**Left five-finger robot hand with a bench stand**

**Who needs it and why**
- Our field service crews work in test cells where people may not stand. A robot arm has to use the same hand tools as a person.
- We build and repair this equipment ourselves. On the bench, the hand stands alone for set-up and training.

**Volume and cost**
- 20 hands a year.
- Aim: 30,000 dollars a hand, assembled.

**What it must do**
- Each fingertip carries 1 kg at full reach, in any direction across the finger, for 30 s. It holds 5 N without limit.
- Each finger and the thumb bends 80° at the knuckle, swings 15° either way, and curls 80° at both further joints.
- Thumb and index fingertip meet in a pinch.
- Flat hand to fist in 0.8 s.
- The host reads the joint angles, the knuckle's load in both directions and the load at each fingertip.

**Limits**
- Hand without stand: 1.7 kg at most.
- Arm flange to longest fingertip: 280 mm at most. Nothing behind the flange but one cable.
- Palm with the ball of the thumb: 145 mm wide at most.
- Supply: 24 V DC, 90 W at most.

**What it fits**
- Arm flange ISO 9409-1-50-4-M6: four M6 threads on a 50 mm circle, 31.5 mm pilot, 6 mm dowel.
- Bench stand: no more than 230 mm square. 10 N pressed down on any fingertip must not tip it.

**Environment**
- Dry, clean rooms at 10 to 35 °C. No washing, no splashes.

**Service**
- A failed finger is changed on site in 20 minutes with hand tools, without soldering.

## Design

**What one kilogram at a fingertip asks**

I set the reach from knuckle to tip point at 105 mm, in links of 55, 25 and 25 mm. One kilogram, about 10 N, then asks 10 × 0.105 = 1.05 Nm of the knuckle, in bending or sideways. The finger's own weight adds about 0.04 Nm. Holding 5 N without limit asks 0.53 Nm.

**Drives in the palm, not behind it**

Drives behind the wrist with tendons would give slim fingers. Fifteen drives in one layer, with drums and walls, take some 40 mm, though, and the length limit leaves only 34 beyond this hand's 246, unless the palm gets shorter. Above all, changing a finger would mean rigging tendons, which hardly fits into 20 minutes on site. So each finger is a complete module with its own three motors. Five identical modules also serve the cost aim: every finger piece is made at least 100 times a year.

Each drive is a flat 24 V motor, 21.2 mm across and 10.4 long, with a toothed belt of 12 to 25 teeth and a 100:1 strain wave reducer, 20 mm across and 13.6 long. The motors and reducers weigh 15 × 30 = 450 g.

**Two motors share the knuckle**

With one motor for bending and one for spreading, each axis would have about 0.6 Nm in a stalled grasp, or 5.7 N at the tip. A differential of four mitre gears lets both motors work on either axis. A second belt of 14 to 16 teeth brings the ratio to 238:1.

- Rated: 2 × 0.0032 × 238 × 0.7 × 0.97³ = 0.97 Nm, or 9.2 N at the tip.
- Stalled, with each motor held to 0.17 A: 1.21 Nm against the 1.09 needed.

The slow belt sets that current limit. It pulls 1.21 / 2 / 0.00764 = 79 N, or 82 N with the gears' 3 % loss, and is good for 80 N running. A gear tooth carries about 0.6 Nm / 4.6 mm = 130 N, so I buy case-hardened gears.

The differential has a price. In a skew load, the bending and spreading moments add up in one motor. At 45° the tip holds only 1.21 / (0.105 × 1.414) = 8.1 N, the finger's own weight aside.

**One motor curls two joints**

A fourth drive doesn't fit the middle link. End to end, motor and reducer are 24 mm long, and the link is 20 mm wide. Side by side they take 41 mm, and the link is 25 mm long. Two crossed 0.45 mm steel ropes on equal wheels therefore make the end joint follow the middle joint 1:1. The third motor lies across the first link, with its reducer on the joint's axis.

That drive carries both joints: 10 N × (50 + 25) mm = 0.75 Nm. It gives 0.45 Nm rated and 0.89 Nm at its current limit. The rated torque holds 0.45 / 0.075 = 6 N, which makes this joint the limit for long holds. The rope pulls 0.25 Nm / 7.2 mm = 35 N.

Sideways, 10 N at the tip loads the middle joint's two bearings, 11.7 mm apart, with 500 / 11.7 = 43 N each. One is a ball bearing. The other is a thin bronze bush in the link's ear, where only 1.5 mm of width is left.

**Metal that measures its own load**

The yoke between the knuckle and the first link is 7075 aluminium, and its top is a cross-shaped spring with strain gauges for both directions. Its neck is 3.8 × 6 mm. A 10 N side load 90 mm away stresses it to 900 / 14.4 = 62 MPa, low for this alloy.

The fingertip hangs on a beam 3 mm thick and 7.45 wide. At its gauges, 10 N give 165 / 11.2 = 15 MPa, or about 200 microstrain. Potentiometers read the knuckle's two angles, and a magnet with a Hall chip reads the end joint.

**Mill the fingers, print the shells**

At 100 a year, finger housings are milled from 7075 and anodised, which gives the bearing seats directly. Pulleys and shafts are turned. Grip pads are moulded in nitrile rubber and bonded on.

The palm's curved shells are needed 20 times a year. Three injection moulds at perhaps 10,000 dollars each would add 1,500 dollars to every hand in the first year. I print them in PA12 with 1.8 mm walls and paint them.

**Palm, thumb and stand**

Four modules are screwed to a faceted plate on an aluminium frame, with their knuckles about 27 mm apart. The 145 mm width would allow some 5 mm more between them and so more inward swing. But the gaps between closed fingers would grow from 7 to 12 mm, and thin tools would slip through.

The thumb is an ordinary module on a milled wedge that turns its seat 46° from the plate. Its pad meets the index pad with the thumb bent 12° and the index bent about 31° and swung 10° toward the thumb.

A ring is bolted to the arm's flange. The hand's spigot plugs into it and is locked by three M5 cone-point screws. For the bench, the same ring sits on a 200 mm square plywood board, bolted from above with nuts below. The board is centred 48 mm in front of the wrist. The thumb's tip point reaches 125 mm forward and the board's foot 146 mm; to the side it is 93 against 98 mm, so every fingertip stays over the board.

**Leads that let a finger come off**

Each module ends in six spring pins that stand on a keyed contact block in the frame, so no plug has to be found when a finger is changed. Five wires cross the knuckle with 20 mm of slack in two bends. The host socket has its own bracket, so no lead hangs on a shell.

**Building and changing a finger**

The differential goes together in the yoke. The first link, the end joint and the third motor follow, and then the ropes are hooked in and tensioned. The finished finger enters the base between its two knuckle drives, and the side plates close it. Motors slide 0.5 mm to tension the fast belts. A wheel that is set from outside tensions each slow belt.

To change a finger, take out nine shell screws and three module screws. The thumb has four more in its wedge. It also has to come off before the index finger, whose screws lie behind it.

**Check against the brief**

- **1 kg for 30 s:** strength is met in pure bending or pure spreading. It is missed for skew loads, down to 8.1 N at 45°. They ask 1.09 × 1.414 = 1.54 Nm, so the slow pulleys must have 18 and 22 teeth, which keeps the belt at 1.54 / 2 / 0.0105 / 0.97 = 76 N, and the motors' limit must be 0.21 A, which at 255:1 gives 1.21 × 0.21 / 0.17 × 255 / 238 = 1.6 Nm and a belt pull of 79 N. That is only 4 % more torque than needed. The base gets a few millimetres longer for them, and the estimated losses, the gears and the heat have to be checked again. The motors should stand the heat for about a minute, an estimate to be tested. The reducer's torque rating is to be confirmed with its supplier.
- **5 N without limit:** met by torque, 6 N. The temperature at 35 °C is to be tested.
- **80° of bend:** met by the four fingers, 90°. Missed by the thumb, which meets the palm at 70°. Its wedge and its contact must lean it at least 10° further from the palm and set it some millimetres forward, or its base would run into the parts behind it; the pinch and the board then have to be checked.
- **15° of swing:** a module has 20° either way. Inward, the neighbour's post stops the little finger at about 9°, the index at 12° and the ring finger at about 15°, so two fingers miss it and the ring finger has no margin. These three fingers must be raised until their knuckles are level with the middle finger's, so that their links clear the neighbours' posts; the index finger's new height counts in the pinch, too. That lifts the index finger by 10 mm, the ring finger by 5 and the little finger by 24, and the frame's shelves, the palm's shells and the leads have to be laid out anew for it. A finger that is bent far and spread can also touch the palm, and the control has to prevent that.
- **80° of curl:** met, 90° at both joints.
- **Pinch:** met by geometry.
- **Fist in 0.8 s:** 90 / 151 = 0.6 s at full speed, and 90 / 141 = 0.64 s with the larger pulleys. Starting and stopping are to be tested.
- **Angles and loads:** met for the angles, the middle joint's through the ropes, and for the fingertips' loads. Missed for the knuckle's load: its gauges cover the whole length of short beams, where the bending changes sign, so most of their signal cancels. Shorter gauges must sit at one end of each beam, and their signal is then to be tested.
- **Mass:** to be weighed. The aim is 1.5 kg, or 2.09 kg with the board.
- **Length:** met, 246 mm.
- **Palm width:** met, about 130 mm.
- **Supply:** 24 V is met. The motors can take 5 × 0.71 × 24 = 85 W at their limits, which leaves 5 W for the electronics. Their rail is laid out for 24 × 0.5 = 12 W, so the control must cap the motors' total at 78 W; the real draw is to be tested.
- **Flange and single cable:** met. The ring has four M6 clearance holes on a 50 mm circle, a 31.5 mm pilot and a 6 mm dowel hole, and the cable leaves from the back of the palm. An arm needs shorter M6 screws than the board.
- **Stand:** met, 200 mm square, and a downward push on any fingertip falls inside its foot.
- **Environment:** met for dry, clean rooms only. The joints are open.
- **Finger change in 20 minutes:** 12 screws, or 16 for the thumb and the index finger, and no soldering. The time is to be tested.
- **20 a year at 30,000 dollars:** not costed. Identical modules, printed shells and bought drives serve it, but drives, milled pieces and assembly have to be priced before release.

Two weak spots remain. The slow belt is 2 N over its 80 N in a stalled grasp, and sees about 106 N for moments while a motor speeds up. The larger pulleys must cure both, with the 0.21 A limit kept while speeding up, too. There are no brakes, so a stop that cuts the motors' supply leaves a grasp held by friction alone. A falling tool could hurt someone at the bench, so there each tool is tied by a short lanyard, rated for its weight, to a hook above the hand. The hook sits on a steel bracket that is bolted to the wall or the bench; bracket, hook and lanyard come with the stand. A post on the board won't do: at 350 mm up, 21 × 100 / 350 = 6 N sideways from a swinging tool would tip the stand.

The model that follows has none of four changes yet: slow pulleys, thumb seat, knuckle heights and knuckle gauges. It also lacks the hook and its bracket. All four changes must be in it, and the hook must be up, before we release the hand.

design.py (build123d, millimetres) builds the pieces and their assembly, and ends with product, the parts list, where each made piece names the folder of its shop programs. Its other words: bodies: what moves as one, the first standing still; joins: how the copies of a body hold; joints: a tree, each at 0 in the pose drawn; couples: gears, screws, belts and cables; cables: drawn only; order: each copy with the way it comes from, and how far; show: about six seconds of the product at work; yearly: how many are made in a year; spec: the ratings, loads, sizes and flows of such a product; drives: what moves each axis; tools: tool points with their payload. Part 1 of 4:

FILE: design.py
"""Five-finger robot hand, left, on its display board: five like finger modules, 20 joints, 15 motors."""

import functools
import math
from collections import defaultdict
from typing import NamedTuple

from build123d import *


X, Y, Z = Vector(1, 0, 0), Vector(0, 1, 0), Vector(0, 0, 1)
CUT = Mode.SUBTRACT

# ---- Hand. Its origin is the middle of the wrist plate's upper face; the palm looks toward -y.
SEATS = {
    "thumb": Pos(-44.5, -62.5, 80) * Rot(26, -11, 146),
    "index": Pos(-36.8, 2.5, 108.7) * Rot(0, 0, 5),
    "middle": Pos(-10, 3.7, 119),
    "ring": Pos(16.8, 2.5, 114) * Rot(0, 0, -5),
    "little": Pos(43.4, -1, 95) * Rot(0, 0, -10),
}
FINGERS = list(SEATS)[1:]
POSE = {"thumb": (0, 3, 14), "index": (0, -7, 9), "middle": (0, -3.5, 15), "ring": (0, 1.5, 7), "little": (0, 3.5, 15)}  # bend, spread, curl
BEND_RANGE, SPREAD_RANGE = 90, 20

# ---- Display board and wrist
STAND_SIDE, STAND_T, STAND_Y, STAND_CHAMFER, STAND_FOOT, STAND_CORNER = 200, 22, -48, 4, 2, 5
RING_W, RING_T, RING_CORNER, RING_ROUND = 60, 9, 13.5, 6
FLANGE_PCD, FLANGE_PILOT, FLANGE_PILOT_L, FLANGE_DOWEL = 50, 31.5, 3, 6  # the tool's side of ISO 9409-1-50-4-M6
WRIST_AF, WRIST_SIDES, WRIST_T = 68, 10, 7
SPIGOT_D, SPIGOT_L, WRIST_BORE, RING_GRIP, STAND_GRIP, NUT_ROOM = 26, 8.5, 18, 2.8, 9, 20
LOCK_D, LOCK_L, LOCK_POINT, LOCK_SINK, LOCK_HOLE = 5, 16, 1.25, 1.5, 2  # the set screws of the wrist
NUT_AF, NUT_H, STAND_WASHER = 10, 5.2, (6.4, 12, 1.6)
HAND = Pos(0, 0, STAND_T + RING_T + WRIST_T)

# ---- Bought drive units
MOTOR_D, MOTOR_L, MOTOR_FLANGE, MOTOR_PILOT, MOTOR_PCD, BELL_D = 21.2, 10.4, 2.6, 6, 15, 20
REDUCER_D, REDUCER_RING, REDUCER_L, REDUCER_PCD, REDUCER_RATIO = 20, 6.6, 13.6, 16, 100
REDUCER_PILOT, REDUCER_PILOT_L, HUB_FROM, HUB_TO, JOURNAL_D = 8, 0.8, 6.9, 9.4, 5
HUB_D, HUB_AF, HUB_CORNER = 8.4, 7, 1.3  # all torque after the reducers passes through hubs with four flats
SHAFT_D, SHAFT_FLAT = 2, 0.8  # motor and reducer input
CAM_HUB, CAM_SEAT, SHAFT_COLLAR = 5, 5.5, 2.8  # the input shaft slips into the wave generator up to its collar
PRESS, LIGHT_PRESS, BEARING_FIT, GLUE_GAP, PLAY = 0.02, 0.012, 0.005, 0.02, 0.03  # all pressed seats but the bearings' also get retaining compound
SLIP, END_FLOAT = 0.01, 0.1  # of what must come apart for service; these fits are greased
LEAD_IN, REAM_RUN = 0.3, 0.6
BEARINGS = {"F682": (2, 5, 1.5), "MF63": (3, 6, 2), "MR84": (4, 8, 3), "MR85": (5, 8, 2.5), "MR106": (6, 10, 2.5)}  # bore, outside, width
BEARING_FLANGES = {"F682": (6.1, 0.5), "MF63": (7.2, 0.6)}
MOTOR_RATED, MOTOR_STALL, MOTOR_RPM, VOLTS, WINDING_OHMS = 0.0032, 0.007, 6000, 24, 80  # N m
KNUCKLE_AMPS, CURL_AMPS = 0.22, 0.27  # at which the bridges cut off
REDUCER_YIELD, STAGE_YIELD = 0.7, 0.97  # the second for a belt or the bevels


# ---- Belts: 12 to 25 teeth before each reducer, 14 to 16 after those of the knuckle
class Belt(NamedTuple):
    """`cord` and `back` are heights over the pulley's rim, `tooth_sink` the depth of a round tooth's centre under it."""

    pitch: float
    width: float
    cord: float
    back: float
    tooth_r: float
    tooth_sink: float


FAST = Belt(1.5, 2, 0.23, 0.46, 0.4, 0)
SLOW = Belt(3, 4, 0.38, 1.26, 0.85, 0.29)  # 3GT, good for 80 N running: it pulls 64 N at the rated torque, 71 at the payload and 79 in a stalled grasp; 102 only while a motor speeds up
MOTOR_TEETH, INPUT_TEETH, OUTPUT_TEETH, KNUCKLE_TEETH = 12, 25, 14, 16
FAST_CENTRES, MOTOR_SLIDE = 21.9, 0.5  # each motor slides in slots to tension its belt
SLOW_X, SLOW_PULLEY_W, GROOVE_PLAY, GROOVE_LIP = 6.25, 4.2, 0.025, 0.25
RIM_T, RIM_H, INNER_RIM_D = 0.4, 0.9, MOTOR_PILOT - 0.3  # of a pulley's flanges
WEB = 2  # the wall that carries a motor
PULLEY_GAP, PULLEY_HUB = 0.2, 0.1

# ---- Finger base. A module's origin is where the knuckle axes cross: z along the finger, x across, pads toward -y.
BASE_L, BASE_W, BASE_D, BASE_TOP, BASE_HEEL = 64.1, 24.66, 46, -16.5, 11.8
CORE, SIDE = 7.4, BASE_W / 2  # half widths of the housing and of the whole base
COLUMN, GEAR_Z, REDUCER_X = 11.2, -30.2, -6
MOTOR_Z = GEAR_Z - FAST_CENTRES
MOUNT_X, MOUNT_Z = 3.5, (-19.3, -41.2)
DOWEL_D, DOWEL_L, DOWEL_Z = 2, 20, (-39.3, -61.2)
SIDE_SPOTS = [(0, -44.3), (-18.7, -20.3), (18.7, -20.3)]
TRAY_X, TRAY_RIM, TRAY_BOSS, TRAY_SHOULDER, SIDE_CHAMFER = 10.9, 1.2, 2, 6, 1
HOOD_X, HOOD_GAP, HOOD_RIM, DISC_X, DISC_R = 6.2, 0.3, 0.8, 10.5, 12
SLEEVE_D, PULLEY_BEARING_X, KNUCKLE_BEARING_X, KNUCKLE_HUB_D = 11.4, 7.2, 8.2, 12
INPUT_SEAT_X, INPUT_SEAT_D = CORE + PULLEY_GAP + FAST.width + PULLEY_HUB + BEARING_FLANGES["F682"][1] + END_FLOAT, 7.4
POT_D, POT_BORE, POT_X, POT_T = 17, 10, 10.8, 0.5
IDLER_AT, IDLER_SLOT = (0, -16), (-3.5, 5)  # over the slot the belt's path goes from 113.5 to 109.5: 2.5 to take up, and 1.5 slack to put it on
FLEX_T, FLEX_NOTCH, FLEX_Z, POT_FLEX_Z = 0.15, 5.5, -48.5, -43  # a motor's flex has eight tracks at 0.5, and is 4.5 wide
BOARD_T, BOARD_RIB = 0.8, 0.5

# ---- Differential: four mitre gears behind the knuckle's nose
BEVEL_TEETH, BEVEL_MODULE, BEVEL_FACE, BEVEL_BACK, BACKLASH, ROOT_GAP = 16, 0.7, 3.5, 6.2, 0.03, 0.4
DRIVING_END, DRIVEN_END = 8, 8.3
CROSS_W, CROSS_D, CROSS_L, PIN_D = 6.8, 5, 15.8, 3
GUARD_R, GUARD_TOP, GUARD_BACK = 10.5, -6.5, 7.7
NOSE_W, NOSE_Y, NOSE_TOP, NOSE_CROWN, NOSE_CORNER, CHIN_Z, CHIN_R = 11.6, -12.1, 12.5, 0.9, 1.2, -4.5, 4
YOKE_FRONT, YOKE_BACK, YOKE_ARCH, YOKE_TOP, YOKE_EYES = -10.1, 9.5, 8.2, 11.4, (2.8, 5.8)
WASHER_D, WASHER_T = 6, YOKE_FRONT - NOSE_Y
SPRING_Z, SPRING_T, SPRING_HALF, SPRING_BORE, BEAM_W, NECK = 18, 4, 8.7, 13, 2, (3.8, 6)
GAUGE_L, GAUGE_W, GAUGE_T, GAUGE_PCD = 2.8, 1.6, 0.15, 10.5

# ---- First link
LINK_L, LINK_W, LINK_IN, EAR_X, EAR_R = 55, 20, 7.6, 9.1, 10
LINK_FRONT, LINK_WALL, LINK_TOE = -10.4, 0.9, 17.2
LINK_HEEL, LINK_NAPE = Vector(16.3, 7), Vector(12.6, 49.5)  # ends of the back cover's seam
BROW_LOW, BROW_HIGH, BROW_T = Vector(LINK_FRONT, 44), Vector(-6, 47), 1.3
EAR_GUARD_X, EAR_GUARD_T = 5.3, 0.9
BARREL_R, BLEND_R, NOTCH_W, NOTCH_FLOOR = 10.8, 1.6, 4.4, 44.5  # the drum round the reducer, and the notch beside it
DRUM_SLOT, DRUM_SLOT_W = (-3.5, 62), 1.7
LINK_TAPER = math.degrees(math.atan2(LINK_W / 2 - EAR_X, BROW_LOW.Y - LINK_HEEL.Y))
LINK_MOTOR_X, LINK_MOTOR_Y = 3.2, 1.3
LINK_MOTOR_Z = LINK_L - math.sqrt(FAST_CENTRES**2 - LINK_MOTOR_Y**2)
SCREW_POSTS, DOWEL_POSTS, POST_W = [(-7.4, 42), (10, 24.3)], [(-7.4, 24), (10, 42.5)], 4.2
LINK_DOWEL_X, LINK_DOWEL_L, DOWEL_BOSS = -1, 8, 3.6  # two dowels line up housing, motor plate and side plate
BROW_POST, LINK_BOARD_Y, POSTS_LOW = SCREW_POSTS[0][0] + POST_W / 2, SCREW_POSTS[1][0] + POST_W / 2, SCREW_POSTS[1][1] - POST_W / 2
COVER_H, COVER_CROWN, COVER_POCKET = 1.6, 1.3, 1.3
COVER_POCKET_W = 14  # it spans all the parts on the link board
HEEL_R, HEEL_RISE, HEEL_EDGE, HEEL_BEVEL = 18, 2, 1.8, 3
PAD_TOP, PAD_EDGE, PAD_CROWN = 43.5, 0.6, 0.8

# ---- Middle link, from its own axis
MIDDLE_L, CHEEK_R, CHEEK_X, FORK_X = 25, 10.3, 9.2, 8.5
MIDDLE_ROWS = [(-11, 12.8), (24, 10.1)]  # z, back edge of the side
MIDDLE_FRONT, MIDDLE_CROWNS, MIDDLE_IN = -9.4, (1.6, 2.6), (-8.7, 11.4)
MIDDLE_BACK, EAR_ROOM = 13.8, (BARREL_R + 0.2, 8.5)  # the room's round corners begin beyond the drum's rim
ARM_X, ARM_T = HUB_FROM - LINK_IN, 2.5
BAR_Z, BAR_T, BAR_HALF = 11.1, 4.1, 6.8
FORK_LEFT, FORK_RIGHT = -4.6, 6.4
CHEEK_SEAM, CHEEK_JOURNAL, CHEEK_BORE, BUSH_D, HARD_COAT = 7.7, 10.5, 8.6, 12, 0.025
CHEEK_PEGS, CHEEK_PEG_L = [(-3.5, 16.7), (3.5, 16.7)], 1.5
WHEEL_X, WHEEL_D, WHEEL_W, WHEEL_PCD, DRUM_X, TIP_WHEEL_W, COLLAR_D = 2, 15, 2, 11, 3, 3.2, 3.9
WIRE_D, GROOVE_W, GROOVE_D, GROOVES = 0.45, 0.5, 14, (0.55, 1.45, 2.35)
WIRE_R = (GROOVE_D + WIRE_D) / 2
WIRE_LEAN = math.degrees(math.asin(2 * WIRE_R / MIDDLE_L))
NIPPLE_D, NIPPLE_L, NIPPLE_R, HOOK_W, HOOK_LEAN = 1.5, 2, 6.8, 1.6, 35
WIRE_ENDS = {1: (-45, 100), -1: (265, 5)}  # on the fixed wheel and on the tip, from the back toward the tip: of the wire that bends (1) and the one that stretches (-1)
TIGHTENER_D, TIGHTENER_L, PEG_Z, PEG_L, PEG_ROOM = 2, 4, 3.8, 6, 3.2
END_SHAFT_D, END_SHAFT_X, MAGNET_D, MAGNET_T = 3, -6.5, 2, 1
SENSOR_D = 12.4

# ---- Fingertip, from its own axis
TIP_L, TIP_CHEEK_R, TIP_CHEEK_X, TIP_PAD_Y, TIP_PAD_Z = 25, 6.5, 8.7, -5, 6.5
TIP_ROWS = [(-8, 9.6, -9, 12), (0, 9.6, -9, 12), (8, 9.6, -9, 11.6), (16, 9.6, -9, 10.6), (23, 9, -8.7, 8.8), (28, 7, -7.2, 6.2), (30.7, 3.2, -4, 2.6), (31, 0.4, -1.1, -0.3)]  # z, half width, front, back
TIP_SECTION = [(0.55, -0.94), (1, -0.66), (1, -0.42), (1, -0.1), (1, 0.3), (1, 0.6), (1, 0.76), (0.84, 0.86), (0.45, 0.98)]  # right half, as shares of the row
HEAD_X, HEAD_Y, HEAD_Z, HEAD_T, TIP_BEAM, BEAM_ROOT, DRUM_TOP = 8.2, 4.1, 11.5, 4.4, 3, 1.3, 5.5
FORK_ROOM = 7.8  # top of the front shell's opening under the pad; its round corners begin beyond the fork's rim
TIP_GAUGE = Vector(-1.2, 0, (DRUM_TOP + HEAD_Z) / 2)
NAIL, NAIL_D = Pos(0, 7.9, 21) * Rot(-70, 0, 0), 15.5

# ---- Palm frame and electrics
PLATE_T, FRAME_BACK, SHELF_Z, SHELF_T = 3.5, 3, -68.6, 6
THUMB_GRIP = 1.5  # under the thumb's screws, whose heads lie deep enough in the wedge to bear all round
CONTACT_Y, CONTACT_D, CONTACT_L, CONTACT_RISE, CONTACT_PITCH = -6.5, 8, 4, 0.5, 2
CONTACT_KEY, KEY_D = Pos(-4.6, 0), 2.5
PALM_BOARD_Z, PALM_BOARD_T, PALM_BOARD = 10, 1.6, (-35, 37, 4.5, 28.5)
SPACER_SPOTS = [(-28, 9), (28, 9), (-15, 25), (15, 25)]
PALM_SOCKETS = {"thumb": (-29, 17), "index": (-19, 8.5), "middle": (-7, 8.5), "ring": (17, 8.5), "little": (31, 17), "host": (5, 8.5), "supply": (19, 17)}
LEAD_SOCKET, SUPPLY_SOCKET = (8, 2.9, 4.3), (10, 4.5, 6)  # six poles at 1 mm, four at 2 mm
PLUG_H = 1.6
HOST_AT, HOST_THREAD, HOST_D, HOST_WALL = (0, 36, 28), 12, 15, 7.5
BRACKET_W, BRACKET_T, BRACKET_TOE = 16, 2.5, 19

# ---- Palm shells
SHELL_WALL, SEAM, POST_D = 1.8, 0.3, 7.4
BACK_SEAM, WING_Z = [(-80, 0), (50, 0), (50, 20.5), (80, 20.5), (80, 60), (-80, 60)], 89  # from above
PALM_ROWS = [  # z, slope across the hand, left, right, front, back, front corner, back corner
    (-1.5, 0, -30, 36, -22, 22, 14, 14),
    (-1, 0, -40, 47, -29, 33, 16, 16),
    (8, 0, -47, 53, -32, 36, 18, 16),
    (25, -0.1, -51, 57.5, -32.5, 35, 17, 14),
    (44, -0.2, -51.5, 59.5, -32, 35, 15, 10),
    (61, -0.32, -51.5, 59, -31, 35, 14, 9),
    (72, -0.42, -51.5, 59, -30, 35, 13, 9),
    (79, -0.46, -51.5, 59, -28.5, 35, 12, 9),
    (83, -0.46, -51.5, 59, -26, 35, 10, 9),
    (88, -0.44, -51.5, 59, -28.5, 35, 12, 9),
    (95, -0.38, -51.5, 59, -28, 35, 12, 9),
    (104, -0.3, -51.5, 58.5, -24.5, 33, 12, 11),
    (113, -0.2, -51.5, 58.5, -19, 29, 12, 12),
    (122, -0.12, -51.5, 58.5, -13, 22, 9, 10),
    (132, -0.1, -51, 58, -8, 14, 7, 7),
]
PALM_MID, PALM_FAN, PALM_ARCH = -10, 430, 25  # the rows bend about the middle finger, as the knuckles do
BALL_ROWS = [  # ball of the thumb: z, share of the wall that lies upward, outline from the palm's crease round the thumb
    (0, 1, [(-12, -22), (-12, -27), (-14, -31), (-16, -36), (-20, -41), (-25, -44), (-31, -45), (-37, -43), (-40, -39), (-38, -33), (-34, -25), (-29, -19), (-19, -18)]),
    (1, 1, [(2, -21), (0, -31), (-7, -34), (-11, -40), (-15, -45), (-22, -50), (-30, -51), (-39, -48), (-45, -40), (-45, -31), (-41, -22), (-34, -12), (-15, -10)]),
    (11, 0.5, [(10, -22), (7, -36), (-3, -38), (-9, -42), (-16, -51), (-25, -60), (-36, -65), (-48, -60), (-55, -47), (-55, -35), (-51, -22), (-40, -9), (-15, -8)]),
    (26, 0.2, [(14, -22), (11, -38), (-2, -38), (-9, -43), (-17, -56), (-28, -68), (-41, -76), (-55, -70), (-62, -55), (-60, -40), (-54, -22), (-44, -8), (-15, -8)]),
    (42, 0, [(14, -21), (11, -38), (-2, -37), (-10, -44), (-20, -60), (-31, -74), (-45, -83), (-60, -78), (-66, -63), (-62, -44), (-54, -23), (-44, -8), (-16, -8)]),
    (58, 0, [(11, -20), (8, -37), (-4, -36), (-12, -46), (-22, -63), (-34, -78), (-48, -87), (-62, -83), (-68, -68), (-62, -49), (-53, -24), (-44, -10), (-18, -10)]),
    (72, -0.2, [(3, -18), (1, -35), (-10, -36), (-15, -48), (-25, -66), (-36, -80), (-48, -88), (-61, -83), (-69, -71), (-62, -52), (-51, -28), (-43, -12), (-20, -11)]),
    (83, -0.5, [(-8, -17), (-11, -31), (-17, -36), (-20, -51), (-27, -68), (-37, -81), (-47, -87), (-59, -82), (-68, -72), (-61, -55), (-48, -33), (-42, -14), (-24, -12)]),
    (91, -0.8, [(-21, -15), (-23, -28), (-26, -39), (-25, -55), (-29, -72), (-38, -83), (-47, -87), (-58, -82), (-66, -73), (-61, -57), (-47, -37), (-40, -15), (-30, -12)]),
    (98, 0.5, [(-38, -47), (-36, -51), (-34, -58), (-33, -65), (-36, -74), (-42, -82), (-49, -86), (-57, -82), (-64, -74), (-61, -61), (-53, -51), (-46, -44), (-41, -44)]),
]
CREST_X = (-70, -52, -45, -35, -25, -16, -5, 5, 14, 23, 33, 42, 50, 58, 75)
CREST_ROWS = [  # y, and the height of the palm's top at each of CREST_X
    (-45, (100, 99, 96, 96, 100, 105, 106.6, 103, 98, 88, 82, 82, 82, 85, 85)),
    (-25, (106, 104, 97, 96, 101, 106, 106.6, 103.2, 100, 92, 84, 82.5, 84, 91, 93)),
    (-13, (115, 113, 99, 96.5, 104, 106.6, 106.6, 103.4, 101, 99, 86, 82.5, 84.5, 98, 102)),
    (0, (122, 121, 108, 102, 106, 109, 109, 106, 104, 104, 95, 91, 94, 106, 108)),
    (12, (120, 119, 112, 109, 112, 116, 117, 116, 113, 109, 102, 97, 98, 102, 103)),
    (25, (110, 110, 110, 111, 114, 118, 118, 116, 113, 109, 102, 97, 95, 94, 94)),
    (45, (98, 99, 101, 104, 108, 111, 111, 110, 107, 102, 96, 91, 88, 86, 85)),
]
WINDOW_W, WINDOW_FRONT, WINDOW_BACK, EAR_TOP = 25.6, -13.2, 20.5, 8  # round each knuckle
TROUGH_X, TROUGH_HALF, TROUGH_RISE, TROUGH_FLOOR = {"index": -0.7, "little": 0}, 11.2, 3, -12.8  # in which the index and little finger lie when bent
HORN_Y, HORN_TOP, HORN_R, HORN_TIP = -14.6, -9.5, 7, 1.2  # the crest rises to a point at each post of the middle finger
THUMB_BEND, SCOOP_FLOOR, SCOOP_FROM, SCOOP_TO, SCOOP_R = 71, -12.5, 5, 45, 4  # the thumb lies in this scoop, at any spread, when it reaches the palm
THUMB_WINDOW = [(-WINDOW_W / 2, -11), (-10.2, -25), (WINDOW_W / 2, -25), (WINDOW_W / 2, -11)]  # in its floor, so that the front shell goes on
CUFF = [(12, 0), (40, 12), (40, 50), (-62, 50), (-62, -16), (-6, 9)]  # what is cut from the ball, seen along the thumb's knuckle axis
CUFF_R = 11
THUMB_SEAM = [(11.5, 5), (13.5, -38), (-1, -88)]  # an arc, seen the same way
PALM_PAD = [(14, 61), (36, 57.5), (61, 43), (60, 24), (53, 9.5), (30, 7.5), (13, 8), (15.5, 34)]  # corners, seen from the palm
PALM_PAD_RISE, PALM_PAD_SINK = 0.6, 0.7

# ---- Screws, all set with thread locker
PITCH = {1.6: 0.35, 2: 0.4, 2.5: 0.45, 3: 0.5, 5: 0.8, 6: 1}
CLEARANCE = {1.6: 1.8, 2: 2.2, 2.5: 2.7, 3: 3.4, 6: 6.6}
HEADS = {"Countersunk": {1.6: (3, 0.1), 2: (3.8, 0.1), 3: (5.6, 0.1)}, "Pan": {1.6: (3.2, 1.3), 2: (4, 1.6), 2.5: (5, 2.1)}, "Cap": {2: (3.8, 2), 3: (5.5, 3), 6: (10, 6)}}


class Screw(NamedTuple):
    """A screw in its place: z of `at` points out of the work, and the thread begins `grip` below it."""

    head: str
    d: float
    length: float
    grip: float
    at: Location

    @property
    def piece(self):
        return f"{self.head} screw M{self.d:g}x{self.length:g}"


def axis(point, way):
    """A place whose z points along `way`."""
    return Location(Plane(point, x_dir=Y if abs(way.X) > 0.9 else X, z_dir=way))


def circle_of(count, pcd, start=0):
    return [Rot(0, 0, start + 360 * k / count) * Pos(pcd / 2, 0) for k in range(count)]


FLIP = Rot(180, 0, 0)
TRAINS = [Rot(0, 0, 0), Rot(0, 0, 180)]  # the second drive of the knuckle is the first, turned half round
BASE_MOTOR = axis((WEB - CORE, COLUMN, MOTOR_Z), -X)
BASE_REDUCER = axis((REDUCER_X, COLUMN, GEAR_Z), X)
LINK_MOTOR = axis((LINK_MOTOR_X, LINK_MOTOR_Y, LINK_MOTOR_Z), X)
LINK_REDUCER = axis((-LINK_IN, 0, LINK_L), X)
BROW_WAY = (BROW_HIGH - BROW_LOW).normalized()
BROW = Pos(0, BROW_LOW.X, BROW_LOW.Y) * Rot(math.degrees(math.atan2(BROW_WAY.Y, BROW_WAY.X)), 0, 0)
COVER_L = (LINK_NAPE - LINK_HEEL).length
COVER = Pos(0, LINK_HEEL.X, LINK_HEEL.Y) * Rot(math.degrees(math.asin((LINK_HEEL.X - LINK_NAPE.X) / COVER_L)), 0, 0)
ARM_MID = ARM_X + ARM_T / 2
END_BEARINGS = [(FORK_LEFT - BEARINGS["MF63"][2], -X), (FORK_RIGHT + BEARINGS["MF63"][2], X)]
PEG = axis((DRUM_X - PEG_L / 2, 0, PEG_Z), X)
TIGHTENER = axis((DRUM_X + TIP_WHEEL_W / 2, DOWEL_D / 2 + TIGHTENER_L, PEG_Z), Y)
KNUCKLE, OUTPUT, HOST = axis((0, 0, 0), X), axis((0, COLUMN, GEAR_Z), X), axis(HOST_AT, Y)
RING = Pos(0, 0, -WRIST_T - RING_T)
LOCKS = [Rot(0, 0, angle) * axis((SPIGOT_D / 2 - LOCK_SINK + LOCK_L, 0, -WRIST_T - RING_T / 2), X) for angle in (0, 90, 180)]
LOGIC_Y = BASE_D / 2 + BOARD_RIB
PLATE_Y = -BASE_D / 2 - PLATE_T

MOTOR_SCREWS = [Screw("Pan", 1.6, 4, WEB, Pos(0, 0, WEB) * spot) for spot in circle_of(2, MOTOR_PCD)]
REDUCER_HOLES = circle_of(3, REDUCER_PCD, 30)
BASE_REDUCER_SCREWS = [Screw("Countersunk", 1.6, 5, WEB, BASE_REDUCER * Pos(0, 0, REDUCER_RING + WEB) * spot) for spot in REDUCER_HOLES]
LINK_REDUCER_SCREWS = [Screw("Countersunk", 1.6, 5, EAR_X - LINK_IN, LINK_REDUCER * Pos(0, 0, LINK_IN - EAR_X) * spot * FLIP) for spot in REDUCER_HOLES]
SIDE_SCREWS = [Screw("Countersunk", 1.6, 8, SIDE - CORE, axis((SIDE, y, z), X)) for y, z in SIDE_SPOTS]
IDLER_SCREW = Screw("Countersunk", 2, 6, SIDE - TRAY_X, axis((SIDE, *IDLER_AT), X))
LOGIC_SCREWS = [Screw("Pan", 1.6, 4, BOARD_T, axis((0, LOGIC_Y + BOARD_T, z), Y)) for z in MOUNT_Z]
CONNECTION_SCREWS = [Screw("Pan", 1.6, 3, BOARD_T, axis((x, -2.3, -BASE_L - BOARD_T), -Z)) for x in (-4.6, 4.6)]
YOKE_SCREW = Screw("Countersunk", 1.6, 5, WASHER_T, axis((0, NOSE_Y, 0), -Y))
ROOT_SCREWS = {side: [Screw("Countersunk", 1.6, 5, 2.1, axis((side * (LINK_IN + 2.1), y, SPRING_Z + SPRING_T / 2), X * side)) for y in (-7, 7)] for side in (-1, 1)}
MOTOR_PLATE_SCREWS = [Screw("Countersunk", 1.6, 5, WEB, axis((LINK_MOTOR_X + WEB, y, z), X)) for y, z in SCREW_POSTS]
FIXED_WHEEL = axis((WHEEL_X, 0, LINK_L), X)
TIP_WHEEL = axis((DRUM_X, 0, 0), X)
TONGUE_T = LINK_MOTOR_X + WEB - WHEEL_X - WHEEL_W
WHEEL_BEARING = FIXED_WHEEL * Pos(0, 0, END_FLOAT)
WHEEL_SCREWS = [Screw("Countersunk", 1.6, 3, TONGUE_T, Pos(0, 0, WHEEL_W + TONGUE_T) * spot) for spot in circle_of(2, WHEEL_PCD)]
BROW_SCREW = Screw("Countersunk", 1.6, 4, BROW_T, BROW * Pos(7, 2.5, 0))
LINK_BOARD_SCREWS = [Screw("Pan", 1.6, 3, BOARD_T, axis((-3.8, LINK_BOARD_Y + BOARD_T, z), Y)) for z in (23.7, 42.8)]
COVER_SCREWS = [Screw("Countersunk", 1.6, 5, 1.8, axis((x, 1.8, 9.5), Y)) for x in (-7, 7)]
LUG_SCREW = Screw("Countersunk", 1.6, 4, 1.2, axis((ARM_MID, MIDDLE_IN[0] - 1.2, 8), -Y))
MIDDLE_SCREWS = [LUG_SCREW, Screw("Countersunk", 1.6, 6, MIDDLE_BACK - MIDDLE_IN[1], axis((ARM_MID, MIDDLE_BACK, 8.7), Y))]
MIDDLE_SCREWS += [Screw("Countersunk", 1.6, 4, LINK_W / 2 - FORK_X, axis((side * LINK_W / 2, y, BAR_Z + BAR_T / 2), X * side)) for side in (-1, 1) for y in (-4.6, 4.6)]
TIP_SCREWS = {half: [Screw("Countersunk", 1.6, 4, 1.3, axis((side * (HEAD_X + 1.3), half * 2.4, HEAD_Z + HEAD_T / 2), X * side)) for side in (-1, 1)] for half in (-1, 1)}
MOUNT_SCREWS = [Screw("Countersunk", 2, 8, PLATE_T, axis((x, PLATE_Y, z), -Y)) for x, z in [(0, MOUNT_Z[0]), (-MOUNT_X, MOUNT_Z[1]), (MOUNT_X, MOUNT_Z[1])]]
THUMB_SCREWS = [Screw("Cap", 2, 6, THUMB_GRIP, screw.at * Pos(0, 0, THUMB_GRIP - screw.grip)) for screw in MOUNT_SCREWS]
SEAT_SCREWS = [Screw("Countersunk", 2, 6, 3, SEATS["middle"] * axis((x, PLATE_Y - 3, z), -Y)) for x in (-1, 6) for z in (-64, -51)]
PLATE_SCREWS = [Screw("Countersunk", 3, 10, PLATE_T, SEATS[finger] * axis((x, PLATE_Y, z), -Y)) for finger, x, z in
                [("middle", -4, -72), ("middle", 8, -72), ("middle", -4, -94), ("ring", 5, -72), ("ring", -8, -95), ("little", 3, -71.6)]]
FRAME_SCREWS = [Screw("Cap", 3, 10, 3.5, axis((x, y, -3.5), -Z)) for x, y in [(-14, -15.5), (14, -15.5), (-19, -7), (19, -7)]]
BRACKET_SCREWS = [Screw("Pan", 2.5, 6, BRACKET_T, Pos(x, BRACKET_TOE + 3.5, BRACKET_T)) for x in (-4.5, 4.5)]
FLANGE_SCREWS = [Screw("Cap", 6, 20, RING_GRIP, Pos(0, 0, RING_GRIP) * spot) for spot in circle_of(4, FLANGE_PCD, 45)]
PALM_BOARD_SCREWS = [Screw("Pan", 2.5, 6, PALM_BOARD_T, Pos(x, y, PALM_BOARD_Z + PALM_BOARD_T)) for x, y in SPACER_SPOTS]
FRONT_SCREWS = [Screw("Pan", 2, 5, 1.8, SEATS[finger] * axis((0, PLATE_Y - 1.8, z), -Y)) for finger, z in [("middle", -31), ("ring", -37.5), ("little", -30)]]
HEEL_SCREW = Screw("Pan", 2, 12, 8, SEATS["ring"] * axis((-4.5, -BASE_D / 2 - 8, -107), -Y))
BACK_SCREWS = [Screw("Pan", 2, 12, 8, axis((x, FRAME_BACK + 8, z), Y)) for x, z in [(-25, 30), (-1, 42), (23, 30)]]
BALL_SCREWS = [Screw("Pan", 2, 8, 5, axis((-48, -10.5, 37), -X)), Screw("Pan", 2, 8, 5, axis((-39, -15, 17), -X))]


# ================================================================ Features
def across(x):
    """The sketch plane (y, z) at x."""
    return Plane.YZ.offset(x)


def facing(y):
    """The sketch plane (x, z) at y; it extrudes toward -y."""
    return Plane.XZ.offset(-y)


def boss(at, d, start, end, mode=Mode.ADD):
    with Locations(at * Pos(0, 0, (start + end) / 2)):
        Cylinder(d / 2, abs(end - start), mode=mode)


def bore(at, d, start, end):
    boss(at, d, start, end, CUT)


def cone(at, d0, d1, start, end, mode=Mode.ADD):
    with Locations(at * Pos(0, 0, (start + end) / 2)):
        Cone(d0 / 2, d1 / 2, end - start, mode=mode)


def seat_for(at, d, depth):
    """A bore from z = 0 down, with its lead-in."""
    bore(at, d, -depth, 0)
    cone(at, d, d + 2 * LEAD_IN, -LEAD_IN, 0, CUT)


def dowel_hole(at, d, depth):
    """Blind and reamed, with the drilled hole running on."""
    seat_for(at, d, depth)
    bore(at, DOWEL_D - 0.2, -depth - REAM_RUN, -depth)


def slide_for(at, d, start, end):
    """A slot along the belt for a part of the motor."""
    with BuildSketch(Plane(at * Pos(0, 0, start))) as slot:
        SlotCenterToCenter(MOTOR_SLIDE, d, rotation=90)
    extrude(slot.sketch, end - start, mode=CUT)


def motor_slots(motor):
    slide_for(motor, MOTOR_PILOT, 0, WEB)
    for screw in MOTOR_SCREWS:
        slide_for(motor * screw.at, CLEARANCE[screw.d], -WEB, 0)


def flanged_seat(at, size, depth, spare=GLUE_GAP):
    """For a bearing whose flange lies flush with z = 0."""
    outside, flange = BEARINGS[size][1], BEARING_FLANGES[size][1]
    bore(at, outside + 2, -flange, 0.2)
    seat_for(at * Pos(0, 0, -flange), outside + spare, depth - flange)


def block(x0, x1, y0, y1, z0, z1, mode=Mode.ADD, at=Pos()):
    with Locations(at * Pos((x0 + x1) / 2, (y0 + y1) / 2, (z0 + z1) / 2)):
        Box(abs(x1 - x0), abs(y1 - y0), abs(z1 - z0), mode=mode)


def oblong(u0, u1, v0, v1, r=0, mode=Mode.ADD):
    with Locations(((u0 + u1) / 2, (v0 + v1) / 2)):
        RectangleRounded(u1 - u0, v1 - v0, r, mode=mode) if r else Rectangle(u1 - u0, v1 - v0, mode=mode)


def disc(u, v, r, mode=Mode.ADD):
    with Locations((u, v)):
        Circle(r, mode=mode)


def outline(*points, mode=Mode.ADD):
    points = [Vector(p) for p in points]
    turn = sum(a.cross(b).Z for a, b in zip(points, points[1:] + points[:1]))
    Polygon(*(points if turn > 0 else points[::-1]), align=None, mode=mode)


def turned(profile):
    """Revolves a profile of (r, z) about z."""
    with BuildSketch(Plane.XZ) as section:
        outline(*profile)
    revolve(section.sketch, Axis.Z)


def flat(at, start, end):
    """Cuts a flat on a shaft along z."""
    block(at, at + 3, -3, 3, start, end, CUT)


def hub_flats(start, end):
    with PolarLocations(0, 4):
        flat(HUB_AF / 2, start, end)


def hub_seat(at, spare, depth):
    """The square seat of a hub, from z = 0 down, with its lead-in."""
    with BuildSketch(Plane(at)) as mouth:
        RectangleRounded(HUB_AF + spare + 2 * LEAD_IN, HUB_AF + spare + 2 * LEAD_IN, HUB_CORNER + LEAD_IN)
    extrude(mouth.sketch, -LEAD_IN, taper=45, mode=CUT)
    with BuildSketch(Plane(at)) as square:
        RectangleRounded(HUB_AF + spare, HUB_AF + spare, HUB_CORNER)
    extrude(square.sketch, -depth, mode=CUT)


def hook(at, angle, pull, length):
    """An undercut notch in a wheel's rim for a wire's nipple; the wire pulls toward larger (1) or smaller angles (-1)."""
    with BuildSketch(Plane(at * Rot(0, 0, angle) * Pos(NIPPLE_R, 0) * Rot(0, 0, -pull * HOOK_LEAN))) as notch:
        SlotCenterPoint((HOOK_W, 0), (0, 0), HOOK_W)
    extrude(notch.sketch, length, mode=CUT)


def clear_for(screws, at=Pos(), recess=0):
    """Clearance holes, countersunk for such heads; `recess` is the depth of a counterbore over the head."""
    for screw in screws:
        place, (head, rim) = at * screw.at, HEADS[screw.head][screw.d]
        bore(place, CLEARANCE[screw.d], -screw.grip - 0.05, 0.05)
        if screw.head == "Countersunk":
            apex = head / 2 + rim
            with Locations(place * Pos(0, 0, 0.5 - apex)):
                Cone(0.5, apex + 0.9, apex + 0.4, align=(Align.CENTER, Align.CENTER, Align.MIN), mode=CUT)
        elif recess:
            bore(place, math.ceil(head + 0.4), 0, recess)


def tap_for(screws, at=Pos(), through=0):
    """Tapped holes: `through` deep, or blind with the thread 1.5 pitches past the tip and the core hole 1.6 past that."""
    for screw in screws:
        place, pitch = at * screw.at, PITCH[screw.d]
        end = screw.grip + through if through else screw.length + 1.5 * pitch
        bore(place, screw.d, -end, -screw.grip)
        if not through:
            bore(place, screw.d - pitch, -end - 1.6 * pitch, -end)


def crowned(z, half, front, back, crowns, r):
    """A link's section at z: flat sides, front and back arched by `crowns`, and the arches' corners rounded."""
    with BuildSketch(Plane.XY.offset(z)) as section:
        with BuildLine():
            for y, crown in ((front, -crowns[0]), (back, crowns[1])):
                ThreePointArc((-half, y), (0, y + crown), (half, y)) if crown else Line((-half, y), (half, y))
            Line((-half, front), (-half, back))
            Line((half, front), (half, back))
        make_face()
        if r:
            fillet([v for v in section.vertices() if crowns[v.Y > (front + back) / 2]], r)
    return section.sketch


def sculpted(net):
    """A smooth body through rings of guide points, which it follows as a cubic B-spline does."""
    net = [[2 * a - b for a, b in zip(net[0], net[1])], *net, [2 * a - b for a, b in zip(net[-1], net[-2])]]
    rings = []
    for k in range(1, len(net) - 1):
        rings.append([(a + 4 * b + c) / 6 for a, b, c in zip(*net[k - 1:k + 2])])
        if k < len(net) - 2:
            rings.append([(a + 23 * b + 23 * c + d) / 48 for a, b, c, d in zip(*net[k - 1:k + 3])])
    count = len(net[0])
    curves = [Edge.make_spline([(ring[k - 2] + 4 * ring[k - 1] + ring[k]) / 6 for k in range(count)], periodic=True, parameters=list(range(count + 1))) for ring in rings]
    return Solid.make_loft([Wire([curve]) for curve in curves])


def half_gap(teeth, module, shift, r, backlash=0):
    """Half the angle, in radians, of the gap between 20 degree involute teeth at radius r."""
    pressure, pitch_r = math.radians(20), teeth * module / 2
    there = math.acos(min(1, pitch_r * math.cos(pressure) / r))
    gap = module * (math.pi / 2 - 2 * shift * math.tan(pressure)) + backlash
    return gap / 2 / pitch_r + math.tan(there) - there - math.tan(pressure) + pressure


# ================================================================ Bought pieces
@functools.cache
def make_screw(head, d, length):
    across_head, high = HEADS[head][d]
    r, rim, tip = d / 2, across_head / 2, PITCH[d] / 2
    crown = {"Countersunk": [(r, r - rim - high), (rim, -high), (rim, 0)], "Pan": [(r, 0), (rim, 0), (rim, 0.45 * high), (0.6 * rim, high)], "Cap": [(r, 0), (rim, 0), (rim, high)]}[head]
    top = crown[-1][1]
    with BuildPart() as screw:
        turned([(0, -length), (r - tip, -length), (r, tip - length), *crown, (0, top)])
        with BuildSketch(Plane.XY.offset(top)):
            if head == "Cap":
                RegularPolygon(0.4 * d, 6, major_radius=False)
            else:
                Rectangle(d, d / 4)
                Rectangle(d / 4, d)
        extrude(amount=-0.4 * d, mode=CUT)
    return screw.part


@functools.cache
def make_tube(inside, outside, length):
    """A plain ring or disc."""
    with BuildPart() as tube:
        turned([(inside / 2, 0), (outside / 2, 0), (outside / 2, length), (inside / 2, length)])
    return tube.part


def make_inner_ring(size):
    inside, _, width = BEARINGS[size]
    return make_tube(inside, inside + 1, width)


@functools.cache
def make_outer_ring(size):
    inside, outside, width = BEARINGS[size]
    with BuildPart() as ring:
        boss(Pos(), outside, 0, width)
        if size in BEARING_FLANGES:
            boss(Pos(), BEARING_FLANGES[size][0], 0, BEARING_FLANGES[size][1])
        bore(Pos(), inside + 1.1, 0, width)
    return ring.part


def make_dowel(length):
    return make_tube(0, DOWEL_D + 0.008, length)  # m6


def make_angle_magnet():
    return make_tube(0, MAGNET_D, MAGNET_T)


def make_potentiometer_track():
    return make_tube(POT_BORE, POT_D, POT_T)


@functools.cache
def make_motor_stator():
    with BuildPart() as stator:
        boss(Pos(), MOTOR_D, -MOTOR_FLANGE, 0)
        boss(Pos(), MOTOR_PILOT - PLAY, 1.2 - MOTOR_L, 1.2)
        boss(Pos(), BELL_D - 4, 1.6 - MOTOR_L, -MOTOR_FLANGE - 1)
        bore(Pos(), SHAFT_D + 0.06, -MOTOR_L, 2)
        tap_for(MOTOR_SCREWS, through=MOTOR_FLANGE)
    return stator.part


@functools.cache
def make_motor_rotor():
    with BuildPart() as rotor:
        boss(Pos(), BELL_D, -MOTOR_L, -MOTOR_FLANGE - 0.4)
        bore(Pos(), BELL_D - 3.4, 1.1 - MOTOR_L, 0)
        boss(Pos(), SHAFT_D - GLUE_GAP, -MOTOR_L, WEB + PULLEY_GAP + FAST.width)
        flat(SHAFT_FLAT, WEB + PULLEY_GAP, WEB + PULLEY_GAP + FAST.width)  # the pulley's retaining compound keys on it
    return rotor.part


@functools.cache
def make_circular_spline():
    with BuildPart() as ring:
        boss(Pos(), REDUCER_D - PLAY, 0, REDUCER_RING)
        boss(Pos(), REDUCER_PILOT - PLAY, -REDUCER_PILOT_L, 0)
        bore(Pos(), 13.2, 0.8, REDUCER_RING - 0.5)
        bore(Pos(), 10.1, 1, REDUCER_RING)
        bore(Pos(), 4.06, -1, 1)
        for spot in REDUCER_HOLES:
            bore(spot, 1.6, 0, REDUCER_RING)
    return ring.part


@functools.cache
def make_wave_generator():
    with BuildPart() as cam:
        boss(Pos(), 12.3, 0.9, 4.2)
        boss(Pos(), 4, -REDUCER_PILOT_L, CAM_HUB)
        with BuildSketch():
            Circle(SHAFT_D / 2)
            oblong(SHAFT_FLAT + SLIP, SHAFT_D, -SHAFT_D, SHAFT_D, mode=CUT)
        extrude(amount=CAM_HUB, both=True, mode=CUT)
        for mouth in (Pos(0, 0, CAM_HUB), Pos(0, 0, -REDUCER_PILOT_L) * FLIP):
            cone(mouth, 2 * SHAFT_FLAT, 2 * (SHAFT_FLAT + LEAD_IN), -LEAD_IN, 0, CUT)
    return cam.part


@functools.cache
def make_flexspline():
    end = REDUCER_L - REDUCER_PILOT_L
    with BuildPart() as cup:
        boss(Pos(), 13.1, 0.9, REDUCER_RING - 0.55)
        bore(Pos(), 12.4, 0, 5.1)
        boss(Pos(), 10, 6, HUB_FROM)
        boss(Pos(), HUB_D, HUB_FROM, HUB_TO)
        hub_flats(HUB_FROM, HUB_TO)
        boss(Pos(), JOURNAL_D + 0.9, HUB_TO, LINK_IN + WHEEL_X)
        turned([(0, HUB_TO), *journal_profile(JOURNAL_D - SLIP, HUB_TO, end), (0, end)])
        bore(Pos(), SHAFT_D + 1, 5, end)
    return cup.part


def pulley_r(teeth, belt):
    return teeth * belt.pitch / math.tau - belt.cord


MOTOR_R, INPUT_R = pulley_r(MOTOR_TEETH, FAST), pulley_r(INPUT_TEETH, FAST)
OUTPUT_R, KNUCKLE_R = pulley_r(OUTPUT_TEETH, SLOW), pulley_r(KNUCKLE_TEETH, SLOW)


def slow_wheels(third):
    """The knuckle's pulley, a wheel like the output pulley at `third`, and the output pulley."""
    return [(Vector(0, 0), KNUCKLE_R), (Vector(third), OUTPUT_R), (Vector(COLUMN, GEAR_Z), OUTPUT_R)]


def band(wheels, spare):
    """The face inside a belt round wheels (centre, r), counter-clockwise, and its straight runs."""
    runs = []
    for (a, ra), (b, rb) in zip(wheels, wheels[1:] + wheels[:1]):
        out = (b - a).normalized().rotate(Axis.Z, -math.degrees(math.acos((ra - rb) / (b - a).length)))
        runs.append((a + out * (ra + spare), b + out * (rb + spare)))
    edges = [Edge.make_line(*run) for run in runs]
    edges += [Edge.make_tangent_arc(run[1], run[1] - run[0], after[0]) for run, after in zip(runs, runs[1:] + runs[:1])]
    return Face(Wire(edges)), runs


def toothed_belt(wheels, form, width):
    """The teeth that lie in the pulleys' grooves are left off."""
    with BuildPart() as belt:
        with BuildSketch():
            add(band(wheels, form.back)[0])
            add(band(wheels, 0.01)[0], mode=CUT)
            for a, b in band(wheels, -form.tooth_sink)[1]:
                count = int(((b - a).length - 4) / form.pitch) - 1
                with Locations([(a + b) / 2 + (b - a).normalized() * form.pitch * (k - (count - 1) / 2) for k in range(count)]):
                    Circle(form.tooth_r)
        extrude(amount=width)
    return belt.part


@functools.cache
def make_fast_belt():
    return toothed_belt([(Vector(0, 0), INPUT_R), (Vector(0, -FAST_CENTRES), MOTOR_R)], FAST, FAST.width - 0.1)


@functools.cache
def make_slow_belt():
    return toothed_belt(slow_wheels(IDLER_AT), SLOW, SLOW.width)


def make_wire_nipple():
    return make_tube(0, NIPPLE_D, NIPPLE_L)


@functools.cache
def make_set_screw(d, length, point):
    with BuildPart() as screw:
        turned([(0, -length), (point / 2, -length), (d / 2, (d - point) / 2 - length), (d / 2, 0), (0, 0)])
        with BuildSketch():
            RegularPolygon(d / 4, 6, major_radius=False)
        extrude(amount=-0.6 * d, mode=CUT)
    return screw.part


@functools.cache
def make_nut(d, flats, height):
    with BuildPart() as nut:
        with BuildSketch():
            RegularPolygon(flats / 2, 6, major_radius=False)
            Circle(d / 2, mode=CUT)
        extrude(amount=height)
    return nut.part


def make_potentiometer_wiper():
    return make_tube(KNUCKLE_HUB_D + PLAY, POT_D - 0.6, KNUCKLE_PULLEY_L - SLOW_PULLEY_W)


@functools.cache
def make_strain_gauge():
    """Its grid measures along x."""
    with BuildPart() as foil:
        block(-GAUGE_L / 2, GAUGE_L / 2, -GAUGE_W / 2, GAUGE_W / 2, 0, GAUGE_T)
    return foil.part


@functools.cache
def make_spring_pins():
    """At their working height, 0.7 shorter than free."""
    with BuildPart() as pins:
        block(-3.1, 3.1, -2.1, 2.1, 0, 2)
        with GridLocations(CONTACT_PITCH, CONTACT_PITCH, 3, 2):
            Cylinder(0.45, -SHELF_Z - CONTACT_RISE - BASE_L - BOARD_T, align=(Align.CENTER, Align.CENTER, Align.MIN))
    return pins.part


@functools.cache
def make_contact_block():
    """Its key lets it into the seat at one angle only."""
    with BuildPart() as pads:
        boss(Pos(), CONTACT_D - 0.1, -CONTACT_L, 0)
        boss(CONTACT_KEY, KEY_D - 0.1, -CONTACT_L / 2, 0)
        boss(Pos(), CONTACT_D + 1, 0, CONTACT_RISE)
    return pads.part


@functools.cache
def make_board_socket(wide, deep, high):
    with BuildPart() as socket:
        block(-wide / 2, wide / 2, -deep / 2, deep / 2, 0, high)
        block(0.6 - wide / 2, wide / 2 - 0.6, 0.55 - deep / 2, deep / 2 - 0.55, 1, high, CUT)
    return socket.part


@functools.cache
def make_lead_plug(wide, deep, high):
    with BuildPart() as plug:
        block(0.6 - wide / 2, wide / 2 - 0.6, 0.55 - deep / 2 - PRESS, deep / 2 - 0.55 + PRESS, 1.2, high)
        block(-wide / 2, wide / 2, -deep / 2, deep / 2, high, high + PLUG_H)
    return plug.part

@functools.cache
def make_host_socket():
    with BuildPart() as socket:
        boss(Pos(), HOST_THREAD, -10, 0)
        boss(Pos(), HOST_D, 0, 1.5)
        bore(Pos(), 9, -7, 1.5)
    return socket.part


@functools.cache
def make_host_plug():
    with BuildPart() as plug:
        turned([(0, -7), (4.5 + PRESS / 2, -7), (4.5 + PRESS / 2, 1.5), (6, 1.5), (6, 18), (4, 28), (0, 28)])
    return plug.part


@functools.cache
def make_spacer():
    with BuildPart() as spacer:
        with BuildSketch():
            RegularPolygon(2.5, 6, major_radius=False)
        extrude(amount=PALM_BOARD_Z)
        boss(Pos(), 2.5, -5, 0)
        bore(Pos(), 2.5, PALM_BOARD_Z - 6, PALM_BOARD_Z)
    return spacer.part


# ================================================================ Pulleys, gears and shafts
def shaft_profile(d, length, edge=0.2):
    return [(0, 0), (d / 2 - edge, 0), (d / 2, edge), (d / 2, length - edge), (d / 2 - edge, length), (0, length)]


def journal_profile(d, start, end):
    return [(d / 2, start), (d / 2, end - LEAD_IN), (d / 2 - LEAD_IN, end)]


def nest_profile(size, mouth, floor):
    """A bearing's seat in a pulley, from its lead-in to the shoulder for the outer ring."""
    r = (BEARINGS[size][1] + GLUE_GAP) / 2
    return [(r + LEAD_IN, mouth), (r, mouth - LEAD_IN), (r, floor), (BEARINGS[size][1] / 2 - 0.5, floor)]


def input_profile(collar):
    """Below z = 0 it slips into the wave generator. Beyond the collar, the pulley and an F682 bearing are pressed on."""
    cam, seat, journal = (SHAFT_D - SLIP) / 2, (SHAFT_D + LIGHT_PRESS) / 2, SHAFT_D + BEARING_FIT
    bearing = collar + INPUT_PULLEY_L
    return [*[(r, z - CAM_SEAT) for r, z in shaft_profile(2 * cam, CAM_SEAT)[:3]], (cam, 0), (SHAFT_COLLAR / 2, 0), (SHAFT_COLLAR / 2, collar), (seat, collar), (seat, bearing - 0.2),
            (journal / 2, bearing), *shaft_profile(journal, bearing + BEARINGS["F682"][2])[3:]]


def ring_profile(inside, outside, length):
    return [(inside / 2, 0), (outside / 2, 0), (outside / 2, length), (inside / 2, length)]


def wheel_rim(width, grooves):
    rim = [(d / 2, z + side * GROOVE_W / 2) for z in grooves for d, side in ((WHEEL_D, -1), (GROOVE_D, -1), (GROOVE_D, 1), (WHEEL_D, 1))]
    return [(WHEEL_D / 2, 0), *rim, (WHEEL_D / 2, width)]


BEVEL_R = BEVEL_TEETH * BEVEL_MODULE / 2
BEVEL_TIP = (BEVEL_R + BEVEL_MODULE / math.sqrt(2), BEVEL_R - BEVEL_MODULE / math.sqrt(2))
BEVEL_CONES = [(BEVEL_FACE * BEVEL_TIP[0] / BEVEL_TIP[1], BEVEL_FACE), BEVEL_TIP, (2 * BEVEL_R - BEVEL_BACK, BEVEL_BACK)]
SLEEVE_X, HUB_L = REDUCER_X + HUB_FROM, HUB_TO - HUB_FROM
OUTPUT_END, KNUCKLE_PULLEY_L = BEVEL_BACK + SLOW_PULLEY_W, KNUCKLE_BEARING_X + BEARINGS["MR106"][2] - BEVEL_BACK
IDLER_X = SLOW_X + SLOW.width + 0.05 - SLOW_PULLEY_W
INPUT_PULLEY_L, TENSION_PIN_L, SLEEVE_BORE = FAST.width + PULLEY_HUB, TRAY_X - PULLEY_BEARING_X + LEAD_IN, JOURNAL_D - SLIP + GLUE_GAP
IDLER_SEAT, IDLER_SEAT_L = BEARINGS["MR84"][0] + BEARING_FIT, BEARINGS["MR84"][2] + LEAD_IN
PIN_L, BUSH_L = YOKE_BACK - YOKE_FRONT, (EAR_X + CHEEK_X) / 2 - LINK_IN
PROFILES = {  # (r, z) of the turned pieces
    "motor pulley": [(SHAFT_D / 2, LEAD_IN - RIM_T), (SHAFT_D / 2 + LEAD_IN, -RIM_T), (INNER_RIM_D / 2, -RIM_T), (INNER_RIM_D / 2, 0), (MOTOR_R, 0), (MOTOR_R, FAST.width),
                     (MOTOR_R + RIM_H, FAST.width), *ring_profile(SHAFT_D, 2 * (MOTOR_R + RIM_H), FAST.width + RIM_T)[2:]],
    "input pulley": [(SHAFT_D / 2, LEAD_IN / 2), ((SHAFT_D + LEAD_IN) / 2, 0), *ring_profile(SHAFT_COLLAR, 2 * INPUT_R, FAST.width)[1:], *ring_profile(SHAFT_D, SHAFT_COLLAR, INPUT_PULLEY_L)[2:]],
    "output pulley": [(SLEEVE_BORE / 2, SLEEVE_X), (SLEEVE_D / 2, SLEEVE_X), (SLEEVE_D / 2, BEVEL_BACK - RIM_T), (OUTPUT_R + RIM_H, BEVEL_BACK - RIM_T), (OUTPUT_R + RIM_H, BEVEL_BACK), (OUTPUT_R, BEVEL_BACK),
                      (OUTPUT_R, OUTPUT_END), *nest_profile("MR84", OUTPUT_END, PULLEY_BEARING_X), (3.5, PULLEY_BEARING_X - 0.3), (SLEEVE_BORE / 2, PULLEY_BEARING_X - 0.3)],
    "knuckle pulley": [(3.25, 0), (KNUCKLE_R, 0), (KNUCKLE_R, SLOW_PULLEY_W), (KNUCKLE_HUB_D / 2, SLOW_PULLEY_W), (KNUCKLE_HUB_D / 2, KNUCKLE_PULLEY_L),
                       *nest_profile("MR106", KNUCKLE_PULLEY_L, KNUCKLE_BEARING_X - BEVEL_BACK), (4.5, DRIVING_END - BEVEL_BACK), (3.25, DRIVING_END - BEVEL_BACK)],
    "tension wheel": [(3.5, 0), (OUTPUT_R, 0), (OUTPUT_R, SLOW_PULLEY_W), (OUTPUT_R + RIM_H, SLOW_PULLEY_W), (OUTPUT_R + RIM_H, SLOW_PULLEY_W + RIM_T),
                      *nest_profile("MR84", SLOW_PULLEY_W + RIM_T, PULLEY_BEARING_X - IDLER_X)],
    **{f"{name} bevel": [(PIN_D / 2, BEVEL_FACE), *BEVEL_CONES, *journal_profile(HUB_D, BEVEL_BACK, end), (PIN_D / 2, end)] for name, end in (("driving", DRIVING_END), ("driven", DRIVEN_END))},
    "cross shaft": [(r, side * z) for side in (-1, 1)
                    for r, z in [((CROSS_D - GLUE_GAP) / 2, CROSS_W / 2 - LEAD_IN), (CROSS_D / 2 - LEAD_IN, CROSS_W / 2), *journal_profile(PIN_D - PLAY, CROSS_W / 2, CROSS_L / 2), (0, CROSS_L / 2)][::side]],
    "spread pin": [*shaft_profile(PIN_D - PLAY, PIN_L)[:3], ((PIN_D - PLAY) / 2, PIN_L), (4.8, PIN_L), (4.8, PIN_L + 0.5), (4.5, PIN_L + 0.8), (0, PIN_L + 0.8)],
    "yoke washer": ring_profile(CLEARANCE[1.6], WASHER_D - 0.1, WASHER_T),
    "tension pin": [*shaft_profile(IDLER_SEAT, IDLER_SEAT_L, LEAD_IN)[:3], (IDLER_SEAT / 2, IDLER_SEAT_L), (2.45, IDLER_SEAT_L), (2.45, IDLER_SEAT_L + 0.2), (3.6, IDLER_SEAT_L + 0.2), (3.6, TENSION_PIN_L), (0, TENSION_PIN_L)],
    "joint bush": [(CHEEK_JOURNAL / 2, LEAD_IN / 2), ((CHEEK_JOURNAL + LEAD_IN) / 2, 0), *journal_profile(BUSH_D + PRESS, 0, BUSH_L), (CHEEK_JOURNAL / 2, BUSH_L)],
    "input shaft": input_profile(CORE + PULLEY_GAP + REDUCER_X - REDUCER_PILOT_L),
    "joint shaft": input_profile(LINK_MOTOR_X + WEB + PULLEY_GAP + LINK_IN - CAM_HUB),
    "end shaft": shaft_profile(END_SHAFT_D + BEARING_FIT, FORK_X - END_SHAFT_X, 0.1),
    "fixed wheel": [(BEARINGS["MR85"][1] / 2 + GLUE_GAP / 2, LEAD_IN), (BEARINGS["MR85"][1] / 2 + GLUE_GAP / 2 + LEAD_IN, 0), *wheel_rim(WHEEL_W, GROOVES[:2]), (BEARINGS["MR85"][1] / 2 + GLUE_GAP / 2, WHEEL_W)],
    "tip wheel": [((END_SHAFT_D + PLAY) / 2, 0), *wheel_rim(TIP_WHEEL_W, GROOVES), (COLLAR_D / 2, TIP_WHEEL_W), *ring_profile(END_SHAFT_D + PLAY, COLLAR_D, FORK_RIGHT - DRUM_X - PLAY)[2:]],
}


def belt_grooves(teeth, form, start, end):
    """Round grooves in the form of the belt's teeth; those of the slow belt have rounded lips."""
    rim = pulley_r(teeth, form)
    with BuildSketch(Plane.XY.offset(start)) as grooves:
        with PolarLocations(rim - form.tooth_sink, teeth):
            Circle(form.tooth_r + GROOVE_PLAY)
        if form == SLOW:
            add(Circle(rim + 2, mode=Mode.PRIVATE) - Circle(rim, mode=Mode.PRIVATE))
            fillet([v for v in grooves.vertices() if abs(math.hypot(v.X, v.Y) - rim) < 0.001], GROOVE_LIP)
    extrude(grooves.sketch, end - start, mode=CUT)


@functools.cache
def make_motor_pulley():
    """Its two flanges guide the belt; the inner one runs in the slot of the motor's pilot."""
    with BuildPart() as pulley:
        turned(PROFILES["motor pulley"])
        belt_grooves(MOTOR_TEETH, FAST, 0, FAST.width + RIM_T)
    return pulley.part


@functools.cache
def make_input_pulley():
    with BuildPart() as pulley:
        turned(PROFILES["input pulley"])
        belt_grooves(INPUT_TEETH, FAST, 0, FAST.width)
    return pulley.part


@functools.cache
def make_output_pulley():
    """A sleeve that slips over the reducer's hub and journal; its bearing lies under the belt."""
    with BuildPart() as pulley:
        turned(PROFILES["output pulley"])
        belt_grooves(OUTPUT_TEETH, SLOW, BEVEL_BACK, OUTPUT_END)
        hub_seat(Pos(0, 0, SLEEVE_X) * FLIP, GLUE_GAP, HUB_L + 0.3)
    return pulley.part


@functools.cache
def make_knuckle_pulley():
    with BuildPart() as pulley:
        turned(PROFILES["knuckle pulley"])
        belt_grooves(KNUCKLE_TEETH, SLOW, 0, SLOW_PULLEY_W)
        hub_seat(FLIP, -PRESS, DRIVING_END - BEVEL_BACK)
    return pulley.part


@functools.cache
def make_tension_wheel():
    """It runs inside the belt, which so bends one way only."""
    with BuildPart() as wheel:
        turned(PROFILES["tension wheel"])
        belt_grooves(OUTPUT_TEETH, SLOW, 0, SLOW_PULLEY_W)
    return wheel.part


@functools.cache
def make_joint_bush():
    """It fills the ear, and stands 0.05 proud of it as the cheek's thrust face."""
    with BuildPart() as bush:
        turned(PROFILES["joint bush"])
    return bush.part


def bevel_flank(share, rise):
    """A point on the flank of the gap that lies along +x: `share` of the cone distance from the apex, `rise` modules above the pitch cone."""
    back_r = BEVEL_R * math.sqrt(2) + rise * BEVEL_MODULE
    angle = half_gap(BEVEL_TEETH * math.sqrt(2), BEVEL_MODULE, 0, back_r, BACKLASH) * math.sqrt(2)
    r = back_r / math.sqrt(2)
    return Vector(share * r * math.cos(angle), max(share * r * math.sin(angle), ROOT_GAP / 2), share * (2 * BEVEL_R - r))


BEVEL_SHARES, BEVEL_RISES = (0.52, 1.03), (-1.28, -0.55, 0, 0.55, 1.15)
